Laboratories use our hand-held stepper dispenser to give out long series of equal doses.
We need the disposable 5 mL syringe tip for it; the handle exists and will not change.

1. We need 1,000,000 a year, at no more than 0.25 euro each before packing and sterilising.
2. One filling is 5.0 mL over the handle's 50 mm stroke. Each millimetre must give 100 µL within 1%, anywhere in the stroke, also with viscous or volatile liquids. Doses are 100 to 500 µL.
3. The tip slides sideways into the handle. A groove takes a round flange 24 mm across and 3.8 mm thick, and a cradle steadies the tip at 19.2 mm across over the first 8 mm below it. The slide takes a knob 8 mm across and 2 mm thick on a neck 4 mm across and 4.8 mm long. Fully forward, the knob's underside is 4.6 mm above the flange's top.
4. It must reach the bottom of a 1.5 mL tube: 39 mm deep, 9 mm wide at the mouth, 3.6 mm at the bottom.
5. At most 0.12 mL of air or liquid may remain when emptied.
6. It must not leak at 3 bar, nor move or drip when the user lets go.
7. Water at 1 mL/s must need no more than 15 N at the knob.
8. Users must see the liquid and read the filling in quarters.
9. It meets water and ethanol at 4 to 40 °C. No lubricant, glue or metal may touch the sample. We sterilise by radiation or ethylene oxide.
10. It is thrown away after use, so keep it under 8 g.
11. We have a toolroom, extrusion, clean-room moulding, welding, printing and assembly. Suppliers do rubber, turned metal, film and glass.

---

**What the handle and the dose already settle**

1. **The bore is 11.3 mm.** The handle moves 50 mm for 5.0 mL, so the bore needs 100 mm². A diameter of 11.3 mm gives π/4 × 11.3² = 100.3 mm², or 100.3 µL per millimetre. That uses 0.3% of the 1% allowed. The rest permits about 0.04 mm of error on the diameter.

2. **The piston touches the liquid.** An air cushion would be easier to keep clean, but it stretches with viscous liquid and fills with vapour from a volatile one. Direct displacement leaves only bore and travel to set the dose.

3. **The worst load is about 40 N.** At 3 bar the liquid pushes back with 0.3 MPa × 100 mm² = 30 N, and the seal's friction adds roughly 10 N. The handle's groove carries the same force through the flange.

**Equal doses from a moulded bore**

4. **The bore has no draft where it measures.** Ordinary draft of 0.5° a side would widen it by 0.87 mm over 50 mm, and the first doses would be 16% larger than the last. The bore is therefore parallel for 53 mm from the floor and opens to 11.55 mm only behind that. A polished core makes the parallel part possible.

5. **The barrel is clear medical PP.** It resists ethanol, shows the liquid and can flex off shallow marks in the mould. Glass would hold a better bore but costs too much for a throwaway part. The tube wall is 0.9 to 1.0 mm. Its outside grows from 13.1 to 13.3 mm, which helps it leave the cavity.

**A seal without rubber or grease**

6. **The seal is a lip moulded on the piston.** A rubber ring would be more forgiving in size, but it adds a piece, an assembly step and usually a lubricant. The cost aim and the ban on lubricant both favour a one-piece HDPE piston, which slides dry on PP.

7. **The lip is 0.12 mm larger than the bore.** Its free end carries a sealing band 11.42 mm across. Squeezing it into the bore strains its inner face by up to 0.06/5.06 = 1.2%, or about 12 MPa at a modulus of 1000 MPa, roughly half of HDPE's yield. A ring groove 1.8 mm deep frees the lip, which is 0.65 mm thick. Delivery pressure enters the groove and presses the lip harder on the bore.

8. **Friction holds the piston.** No spring or catch is needed. The estimate is 9 N pushing and 7 N pulling for a new, dry lip, far above the weight of the filling.

**A long nozzle that must not keep liquid**

9. **The nozzle is 45.5 mm long.** This leaves 6.5 mm above a tube 39 mm deep. It tapers from 5.9 to 2.8 mm, then to 1.2 mm at the end, so it enters the narrow bottom. The outlet is 0.6 mm.

10. **A pin on the piston fills the nozzle.** The empty nozzle holds about 283 µL, more than twice the limit. A narrow passage could solve that without a pin, but it would have to average about 1.5 mm across. The core for it would be some eleven times less stiff than one averaging 2.75 mm. Instead the passage tapers from 3.8 to 1.7 mm, and a pin 45.7 mm long follows it with 0.15 mm of gap. About 58 µL stay round the pin and 35 µL in the lip's groove.

11. **The flat face stops the piston.** It lands on the barrel's floor while the pin is still 0.6 mm short of the outlet's straight part. The lip's end stays 0.15 mm off the floor. Neither the pin nor the lip takes the stopping force.

**Reaching the handle with little plastic**

12. **The rod is a cross.** Its webs are 1.4 to 1.6 mm thick and 10.5 mm across. A solid rod of that size would add about 3.7 g and take the tip past 8 g. As a strut pinned over 73 mm, the cross buckles at about π² × 1000 × 140/73² = 260 N, against 40 N.

13. **The rod guides the rear.** It has 0.4 mm of play a side in the parallel bore. The last part is 11 mm across, which cuts the play to 0.2 to 0.3 mm near home and centres the knob for loading.

14. **The flange is dished.** The handle needs 3.8 mm of height, but a solid flange that thick would sink and cool slowly. The dish leaves 1.2 mm at the floor and rim. If only half the flange bears 40 N, the floor sees about (40/28.6) × 2.9/(1.2²/6) = 17 MPa, before the rim helps. PP yields near 30 MPa at room temperature and roughly a fifth lower at 40 °C, still above this stress. Four ribs below it fit the 19.2 mm cradle.

**Making**

- Barrel: injection moulded, with one core forming mouth, bore and nozzle. Every inner diameter stays equal or grows toward the mouth, so the core draws straight out. Two gates sit in notches 0.3 mm deep, which keeps their scars within the flange's 24 mm outline.
- Scale: a spine and five ticks, 12.5 mm apart, moulded 0.1 mm deep and then inked. Their sloping flanks let them strip off without a slide.
- Piston: injection moulded, with two side slides for the rod and a face core for the pin and groove. The web along the slides' pull has 1° of draft. The lip strips from an unsplit ring, so no seam crosses the sealing band. The gate sits in a dimple in the knob.
- Bought parts: none. Resin and ink are the only supplies.

**Assembly**

1. Let both pieces finish shrinking, then ink the scale.
2. Hold the barrel under its flange.
3. Enter the piston, pin first. The 17 mm mouth and the widened bore lead the lip in, and nothing on its way is tighter than the measuring bore.
4. Press the piston to the floor.
5. Test samples for leaks, sliding force and dose, then pack and sterilise.

**Check against the brief**

1. Volume and price: both pieces suit moulding at 1,000,000 a year. Price is not costed, and must be against the 0.25 euro before release; two pieces, no rubber and no slide on the barrel serve it.
2. Dose: met at nominal size, 100.3 µL per millimetre and 5.01 mL, with the seal in the parallel bore throughout. Moulded bores are to be measured.
3. Handle: met at nominal size, except that draft narrows the flange from 24 mm to 23.9 mm at its underside, and the ribs from 19.2 mm at the flange to 19.1 mm at 8 mm below it; their fit in the handle is to be tested. Flange 24 × 3.8 mm, knob 8 × 2 mm on a 4 mm neck, and 4.6 mm from flange to knob when home.
4. Reach: met, 45.5 mm against 39 mm. The nozzle is 2.8 mm wide near the tube's bottom against 3.6 mm, and 5.4 mm at its mouth against 9 mm.
5. Remainder: met at nominal size, 0.058 + 0.035 = 0.093 mL against 0.12 mL. Each 0.1 mm short of the floor adds 0.01 mL.
6. Pressure and holding: the tube's hoop stress under a mark is 0.3 × 5.65/0.8 = 2.1 MPa, and the neck sees 40/12.6 = 3.2 MPa. Both are far below yield. Friction holds the piston, with 7 N against 0.05 N of liquid. Leakage and dripping are to be tested.
7. Force: met by estimate at nominal size, but not at the largest interference; to be tested. The estimate with water is 11 N to start and 12 N near home, where flow round the pin adds 2 N. A friction of 0.3 instead of 0.2 would pass 15 N. So would the largest interference, 0.17 mm: 9 × 0.17/0.12 + 3 = 15.8 N. Before release the lip needs a deeper groove or a lower upper limit on its interference.
8. Reading: met, with ticks every 1.25 mL.
9. Liquids and sterilising: the ban on lubricant, glue and metal is met, since the sample meets only PP and HDPE, and both resist water and ethanol. Radiation embrittles ordinary PP, so a radiation-stabilised grade must be chosen for the barrel. Sealing and sliding at 4 and 40 °C, and after sterilising, are to be tested.
10. Mass: met, about 6 g against 8 g.

**What this design accepts**

- The lip's interference must stay within 0.07 to 0.17 mm with a deeper groove, or 0.07 to 0.16 mm with the present one. Both are closer than general moulding. The two moulds have to be matched on first shots.
- HDPE relaxes in storage, so the seal needs an ageing test.
- The narrow ring gap makes viscous liquid slow to empty near home.
- In the last 4.3 mm of filling, the pin's point leaves the nozzle. If the rod leans, the point can be 1.5 mm or a little more off centre, against a throat radius of 1.9 mm. The throat's rounding guides it back; this is to be tested.
- Outside the handle nothing stops the piston from being pulled right out. A retaining bead would be an undercut on the core and would scrape the lip.

design.py (build123d, millimetres) builds the pieces and their assembly, and ends with product, the parts list, where each made piece names the folder of its shop programs. Its other words: bodies: what moves as one, the first standing still; joints: a tree, each at 0 in the pose drawn; holds_by: the pair that keeps a setting, or hand, or load; stops: copies that meet at the end of a range; order: each copy with the way it comes from, and how far; show: about six seconds of the product at work; stands: false if it is held, hung or bolted down; comes_out: pulls right out; part_of: the larger machine; yearly: how many are made in a year; spec: the ratings, loads, sizes and flows of such a product.

FILE: design.py
"""Stepper dispenser tip, 5 mL: a PP barrel and a one-piece HDPE piston."""
from math import radians, sin, tan

from build123d import *


STROKE = 50
DOSE = STROKE / 10  # 500 microlitres, the largest step
DRAWN = STROKE / 2
LEAN = 45
DRAFT = 1
GATE_RECESS = 0.3  # keeps the gate scars off the faces that meet the handle

# Barrel, with heights from the outlet
BARREL_L = 120
TUBE_D, TUBE_TOP_D = 13.1, 13.3  # a trace of draft frees the tube from its polished cavity
BORE_D, BORE_L = 11.3, STROKE + 3  # parallel where it measures, so that all doses are equal
ENTRY_D = 11.55  # behind that the bore has draft, which eases the lip in
FLOOR_T, SHOULDER_R, CORNER_R = 1.2, 0.8, 0.25
NOZZLE_L, NOZZLE_ROOT_D, NOZZLE_END_D, ROOT_R = 45.5, 5.9, 2.8, 0.5
NOZZLE_BORE_ROOT_D, NOZZLE_BORE_END_D = 3.8, 1.7
TIP_D, TIP_L = 1.2, 1.5
OUTLET_D, OUTLET_L = 0.6, 0.4
FLANGE_D, FLANGE_T, FLANGE_EDGE_R = 24, 3.8, 0.4
CONE_D, CONE_L = 18.2, 4
DISH_WALL = 1.2  # the flange is dished from above for an even wall
MOUTH_D, MOUTH_L, MOUTH_R = 17, 4.6, 1.2  # lead-in for the lip
NOTCH_W = 3  # two opposite notches in the flange's rim take the gates
RIBS, RIB_SPAN, RIB_L, RIB_T, RIB_SLOPE_L = 4, 19.2, 11.2, 0.9, 3
RIB_TURN, SCALE_TURN = -20, -95
TICKS, TICK_W, SPINE_W, LONG_TICK_ARC, SHORT_TICK_ARC = 5, 0.9, 0.4, 30, 18
MARK_DEPTH = 0.1

# Piston, with heights from its face
LIP_D = BORE_D + 0.12  # the seal's interference; the moulds are matched to hold it within 0.05
LIP_T = 0.65  # the thinnest that fills in HDPE
LIP_NOSE_L, LIP_BAND_L = 0.1, 0.1  # the band seals at the lip's free end, where it is softest
LIP_SETBACK = 0.15  # the face lands on the floor, and the lip stays clear of it
HEAD_L, HEAD_BACK_D, HEAD_EDGE_R = 2.4, 11, 0.6
GROOVE_W, GROOVE_DEPTH = 0.7, 1.8  # ring groove that frees the lip and lets the pressure in behind it
GROOVE_ROOT_D, GROOVE_ROOT_W, GROOVE_ROOT_R = 9.8, 0.5, 0.2
PIN_L, PIN_ROOT_D, PIN_END_D, PIN_POINT_D, PIN_POINT_L = 45.7, 3.5, 1.4, 0.5, 0.8
ROD_L, ROD_D, ROD_START_D, ROD_CHAMFER_L = 73, 10.5, 8.6, 1.2
WEB_T, WEB_ROOT_R = 1.6, 0.4
GUIDE_D, GUIDE_L, GUIDE_RAMP = 11, 17, 2
DISC_T, DISC_EDGE_R = 1.3, 0.3
CROWN = 0.2  # draft on the end disc and the back of the head
NECK_D, NECK_L, NECK_R = 4, 4.9, 0.3
KNOB_D, KNOB_T, KNOB_EDGE_R = 8, 2, 0.6
DIMPLE_D = 3  # takes the gate, in the knob's top

SLOPE = tan(radians(DRAFT))
FLOOR_Z = NOZZLE_L + FLOOR_T
FLANGE_Z = BARREL_L - FLANGE_T
CONE_Z = FLANGE_Z - CONE_L
DISH_Z = FLANGE_Z + DISH_WALL
BAND_Z = LIP_SETBACK + LIP_NOSE_L
LIP_Z, BAND_TOP = BAND_Z + LIP_BAND_L / 2, BAND_Z + LIP_BAND_L
ZERO_Z = FLOOR_Z + LIP_Z  # the scale is read at the lip's band
KNOB_Z = ROD_L + NECK_L
FACE_Z = FLOOR_Z + DRAWN
TRAVEL = DISH_Z - MOUTH_L - ZERO_Z  # from the floor until the lip leaves the bore


def corners(sketch, *points):
    """The corners of a sketch that lie at the given points."""
    return [sketch.vertices().sort_by_distance(Vector(point))[0] for point in points]


def tube_wall(height):
    """The point of the tube's outline at a height."""
    return Vector(TUBE_D / 2 + (TUBE_TOP_D - TUBE_D) / 2 * (height - NOZZLE_L) / (CONE_Z - NOZZLE_L), 0, height)


def barrel_room():
    """The inside of the barrel, from the outlet to the dish of the flange."""
    dish_r = FLANGE_D / 2 - DISH_WALL
    throat, floor = (NOZZLE_BORE_ROOT_D / 2, FLOOR_Z), (BORE_D / 2, FLOOR_Z)
    mouth, dish = ((ENTRY_D / 2, DISH_Z - MOUTH_L), (MOUTH_D / 2, DISH_Z)), (dish_r, DISH_Z)
    with BuildPart() as room:
        with BuildSketch(Plane.XZ) as half:
            Polygon((0, 0), (OUTLET_D / 2, 0), (OUTLET_D / 2, OUTLET_L), (NOZZLE_BORE_END_D / 2, TIP_L), throat,
                    floor, (BORE_D / 2, FLOOR_Z + BORE_L), *mouth, dish,
                    (dish_r + (BARREL_L - DISH_Z) * SLOPE, BARREL_L), (0, BARREL_L), align=None)
            fillet(corners(half, throat, dish), ROOT_R)
            fillet(corners(half, floor), CORNER_R)
            fillet(corners(half, *mouth), MOUTH_R)
        revolve(axis=Axis.Z)
    return room.part


def scale_marks():
    """The scale: a round-bottomed spine, and long and short ticks in turn, 1.25 mL apart, with sloping flanks."""
    zero, spine = tube_wall(ZERO_Z), tube_wall(ZERO_Z + STROKE) - tube_wall(ZERO_Z)
    with BuildPart() as marks:
        with BuildSketch(Plane.XY.offset(ZERO_Z)):
            with Locations((zero.X + MARK_DEPTH, 0)):
                Ellipse(2 * MARK_DEPTH, SPINE_W / 2 + MARK_DEPTH)
        extrude(amount=spine.length, dir=spine.normalized())
        for i in range(TICKS):
            tick = zero + spine * i / (TICKS - 1)
            with BuildSketch(Plane.XZ):
                with Locations((tick.X, tick.Z)):
                    Trapezoid(TICK_W + 2 * MARK_DEPTH, 2 * MARK_DEPTH, 45, rotation=90)
            revolve(axis=Axis.Z, revolution_arc=SHORT_TICK_ARC if i % 2 else LONG_TICK_ARC)
    return marks.part.rotate(Axis.Z, SCALE_TURN)


def make_barrel():
    room, marks = barrel_room(), scale_marks()
    root, shoulder = (NOZZLE_ROOT_D / 2, NOZZLE_L), (TUBE_D / 2, NOZZLE_L)
    cone = (TUBE_TOP_D / 2, CONE_Z), (CONE_D / 2, FLANGE_Z)
    rim = (FLANGE_D / 2 - FLANGE_T * SLOPE, FLANGE_Z), (FLANGE_D / 2, BARREL_L)
    with BuildPart() as rib_pair:
        with BuildSketch(Plane.XY.offset(FLANGE_Z)):
            Rectangle(RIB_SPAN, RIB_T)
        extrude(amount=-RIB_L, taper=DRAFT / 2)
        chamfer(rib_pair.edges().filter_by(Axis.Y).group_by(Axis.Z)[0], RIB_SLOPE_L)
    with BuildPart() as barrel:
        # Nozzle, tube, cone and flange
        with BuildSketch(Plane.XZ) as half:
            Polygon((0, 0), (TIP_D / 2, 0), (NOZZLE_END_D / 2, TIP_L), root, shoulder, *cone, *rim, (0, BARREL_L),
                    align=None)
            fillet(corners(half, root), ROOT_R)
            fillet(corners(half, *cone), CORNER_R)
            fillet(corners(half, shoulder), SHOULDER_R)
            fillet(corners(half, *rim), FLANGE_EDGE_R)
        revolve(axis=Axis.Z)
        # Ribs under the flange
        with PolarLocations(0, RIBS // 2, start_angle=RIB_TURN, angular_range=180):
            add(rib_pair.part)
        # Notches for the gates
        with BuildSketch(Plane.XY.offset(BARREL_L)):
            with PolarLocations(FLANGE_D / 2, 2):
                Rectangle(2 * GATE_RECESS, NOTCH_W)
        extrude(amount=-FLANGE_T, taper=-DRAFT, mode=Mode.SUBTRACT)
        # Bore and scale
        add(room, mode=Mode.SUBTRACT)
        add(marks, mode=Mode.SUBTRACT)
    return barrel.part


def make_piston():
    disc_z, guide_z = ROD_L - DISC_T, ROD_L - GUIDE_L
    pin_root, disc_edge = (PIN_ROOT_D / 2, 0), (GUIDE_D / 2, ROD_L - CROWN / 2)
    lip_in_r, top = LIP_D / 2 - LIP_T, KNOB_Z + KNOB_T
    groove_root = (GROOVE_ROOT_D / 2 - GROOVE_ROOT_W, GROOVE_DEPTH), (GROOVE_ROOT_D / 2, GROOVE_DEPTH)
    lip = (lip_in_r, LIP_SETBACK), (BORE_D / 2, LIP_SETBACK), (LIP_D / 2, BAND_Z), (LIP_D / 2, BAND_TOP)
    head_edge = HEAD_BACK_D / 2, HEAD_L
    neck = (NECK_D / 2, ROD_L + CROWN / 2), (NECK_D / 2, KNOB_Z)
    knob = (KNOB_D / 2, KNOB_Z), (KNOB_D / 2, top)
    dimple = (DIMPLE_D / 2, top), (DIMPLE_D / 2 - GATE_RECESS, top - GATE_RECESS), (0, top - GATE_RECESS)
    with BuildPart() as piston:
        # Rod: a cross of two webs, the second with draft, trimmed to a round outline
        with BuildSketch(Plane.XY.offset(HEAD_L)) as cross:
            Rectangle(BORE_D, WEB_T)
            Trapezoid(WEB_T, BORE_D / 2, 90 - DRAFT, align=(Align.CENTER, Align.MIN))
            mirror(about=Plane.XZ)
            fillet(cross.vertices().sort_by_distance((0, 0, 0))[:4], WEB_ROOT_R)
        extrude(amount=disc_z - HEAD_L)
        with BuildSketch(Plane.XZ):
            Polygon((0, HEAD_L), (ROD_START_D / 2, HEAD_L), (ROD_D / 2, HEAD_L + ROD_CHAMFER_L),
                    (ROD_D / 2, guide_z - GUIDE_RAMP), (GUIDE_D / 2, guide_z), (GUIDE_D / 2, disc_z), (0, disc_z),
                    align=None)
        revolve(axis=Axis.Z, mode=Mode.INTERSECT)
        # The pin that fills the nozzle, and the head with its lip and groove
        with BuildSketch(Plane.XZ) as head:
            Polygon((0, -PIN_L), (PIN_POINT_D / 2, -PIN_L), (PIN_END_D / 2, PIN_POINT_L - PIN_L), pin_root,
                    (lip_in_r - GROOVE_W, 0), *groove_root, *lip, head_edge, (0, HEAD_L + CROWN), align=None)
            fillet(corners(head, pin_root), ROOT_R)
            fillet(corners(head, *groove_root), GROOVE_ROOT_R)
            fillet(corners(head, head_edge), HEAD_EDGE_R)
        revolve(axis=Axis.Z)
        # End disc, neck and knob
        with BuildSketch(Plane.XZ) as end:
            Polygon((0, disc_z - CROWN), (GUIDE_D / 2, disc_z), disc_edge, *neck, *knob, *dimple, align=None)
            fillet(corners(end, disc_edge), DISC_EDGE_R)
            fillet(corners(end, *neck), NECK_R)
            fillet(corners(end, *knob), KNOB_EDGE_R)
        revolve(axis=Axis.Z)
    return piston.part


POSE = Pos(0, 0, TIP_D / 2 * sin(radians(LEAN))) * Rot(0, LEAN, 0)


def at(height, aside=0):
    return list((POSE * Pos(aside, 0, height)).position)


if __name__ == "__main__":
    assembly = Compound(children=[
        POSE * make_barrel(),  # Barrel-1
        POSE * Pos(0, 0, FACE_Z) * make_piston(),  # Piston-1
    ])

AXIS = list(Plane(POSE).z_dir)
HOME, FULL, OUT = -DRAWN, STROKE - DRAWN, TRAVEL - DRAWN
KNOB = at(FACE_Z + KNOB_Z + KNOB_T / 2)
SEAL = ["Piston-1", "Barrel-1"]
PUSH_N, PULL_N = 9, 7  # a new, dry lip at a friction of 0.2: it presses on the bore with 44 N pushed and 35 N pulled
BREAKAWAY_N = 1  # more than sliding
LIQUID_N, NOZZLE_N = 1, 2  # water at 1 mL/s in the outlet, and round the pin when it is home
SEATED_N = 20  # the hand feels the floor


def piston_act(name, start, end, liquid=None):
    """A move of the knob: the lip breaks away and slides, with the drag of the liquid if there is any."""
    way, friction = (1, PULL_N) if end > start else (-1, PUSH_N)
    sliding = friction + (LIQUID_N if liquid else 0)
    curve = [[start, 0], [start + 0.1 * way, sliding + BREAKAWAY_N], [start + 0.5 * way, sliding]]
    if end == HOME:
        curve += [[HOME + DOSE, sliding], [HOME + 0.1, sliding + (NOZZLE_N if liquid else 0)], [HOME, SEATED_N]]
    else:
        curve += [[end, sliding]]
    return {"act": name, "joint": "stroke.slide", "from": start, "to": end, "grip": "Piston-1", "at": KNOB,
            "hold": "Barrel-1", "by": [SEAL, liquid] if liquid else [SEAL], "curve": curve, "source": "worked"}


def handle_act(name, curve):
    """Flange and knob slide sideways in the grooves of the handle."""
    return {"act": name, "mate": "stepper dispenser handle", "grip": "Barrel-1", "at": at(FLANGE_Z - RIB_L),
            "by": ["grooves of the handle"], "curve": curve, "source": "estimated"}


product = {
    "name": "Stepper dispenser tip, 5 mL",
    "yearly": 1000000,
    "pieces": {
        "Barrel": {"folder": "barrel", "material": "PP medical", "finish": "clear"},
        "Piston": {"folder": "piston", "material": "HDPE", "finish": "#e6e3df plastic"},
    },
    "bodies": {"barrel": ["Barrel-1"], "piston": ["Piston-1"]},
    "joints": [{"name": "stroke", "type": "turn-slide", "on": "barrel", "moves": "piston", "at": at(FACE_Z),
                "axis": AXIS, "range": [HOME, OUT], "holds_by": SEAL, "comes_out": True}],
    # The floor; the handle ends the filling stroke, and out of the handle the piston pulls out of the plain bore
    "stops": [{"joint": "stroke.slide", "at": HOME, "between": SEAL}],
    "order": [{"put": ["Barrel-1"]}, {"put": ["Piston-1"], "from": AXIS, "travel": BARREL_L}],
    "show": [{"move": {"stroke.slide": HOME}, "seconds": 1}, {"move": {"stroke.slide": FULL}, "seconds": 2},
             *[{"move": {"stroke.slide": FULL - n * DOSE}, "seconds": 0.6} for n in range(1, 6)]],
    "stands": False,
    "part_of": "stepper dispenser",
    "spec": {
        "grams": 6, "bar": 3, "range_c": [4, 40],
        "wetted": ["Barrel-1", "Piston-1"], "meets": ["water", "ethanol"],
        "mates": [],
        "loads": [{"in": "Barrel-1", "bar": 3}, {"joint": "stroke.slide", "newtons": 30}],
        "flows": [{"of": "water", "bar": 3, "in": at(OUTLET_L / 2), "out": at(FLOOR_Z + DOSE, BORE_D / 3), "bore": 0.5}],
        # Once the tip is loaded, the levers of the handle move the knob; the forces are those at the knob
        "acts": [
            piston_act("close the piston", 0, HOME),
            handle_act("slide into the handle", [[0, 0], [5, 2], [12, 5], [15, 3]]),
            piston_act("fill", HOME, FULL, "suction"),
            piston_act("prime: push the air out", FULL, HOME, "back pressure"),
            piston_act("refill", HOME, FULL, "suction"),
            piston_act("discard the first dose", FULL, FULL - DOSE, "back pressure"),
            piston_act("dispense a dose", FULL - DOSE, FULL - 2 * DOSE, "back pressure"),
            piston_act("empty", FULL - 2 * DOSE, HOME, "back pressure"),
            handle_act("slide out of the handle", [[0, 0], [3, 4], [10, 2], [15, 0]]),
        ],
    },
}
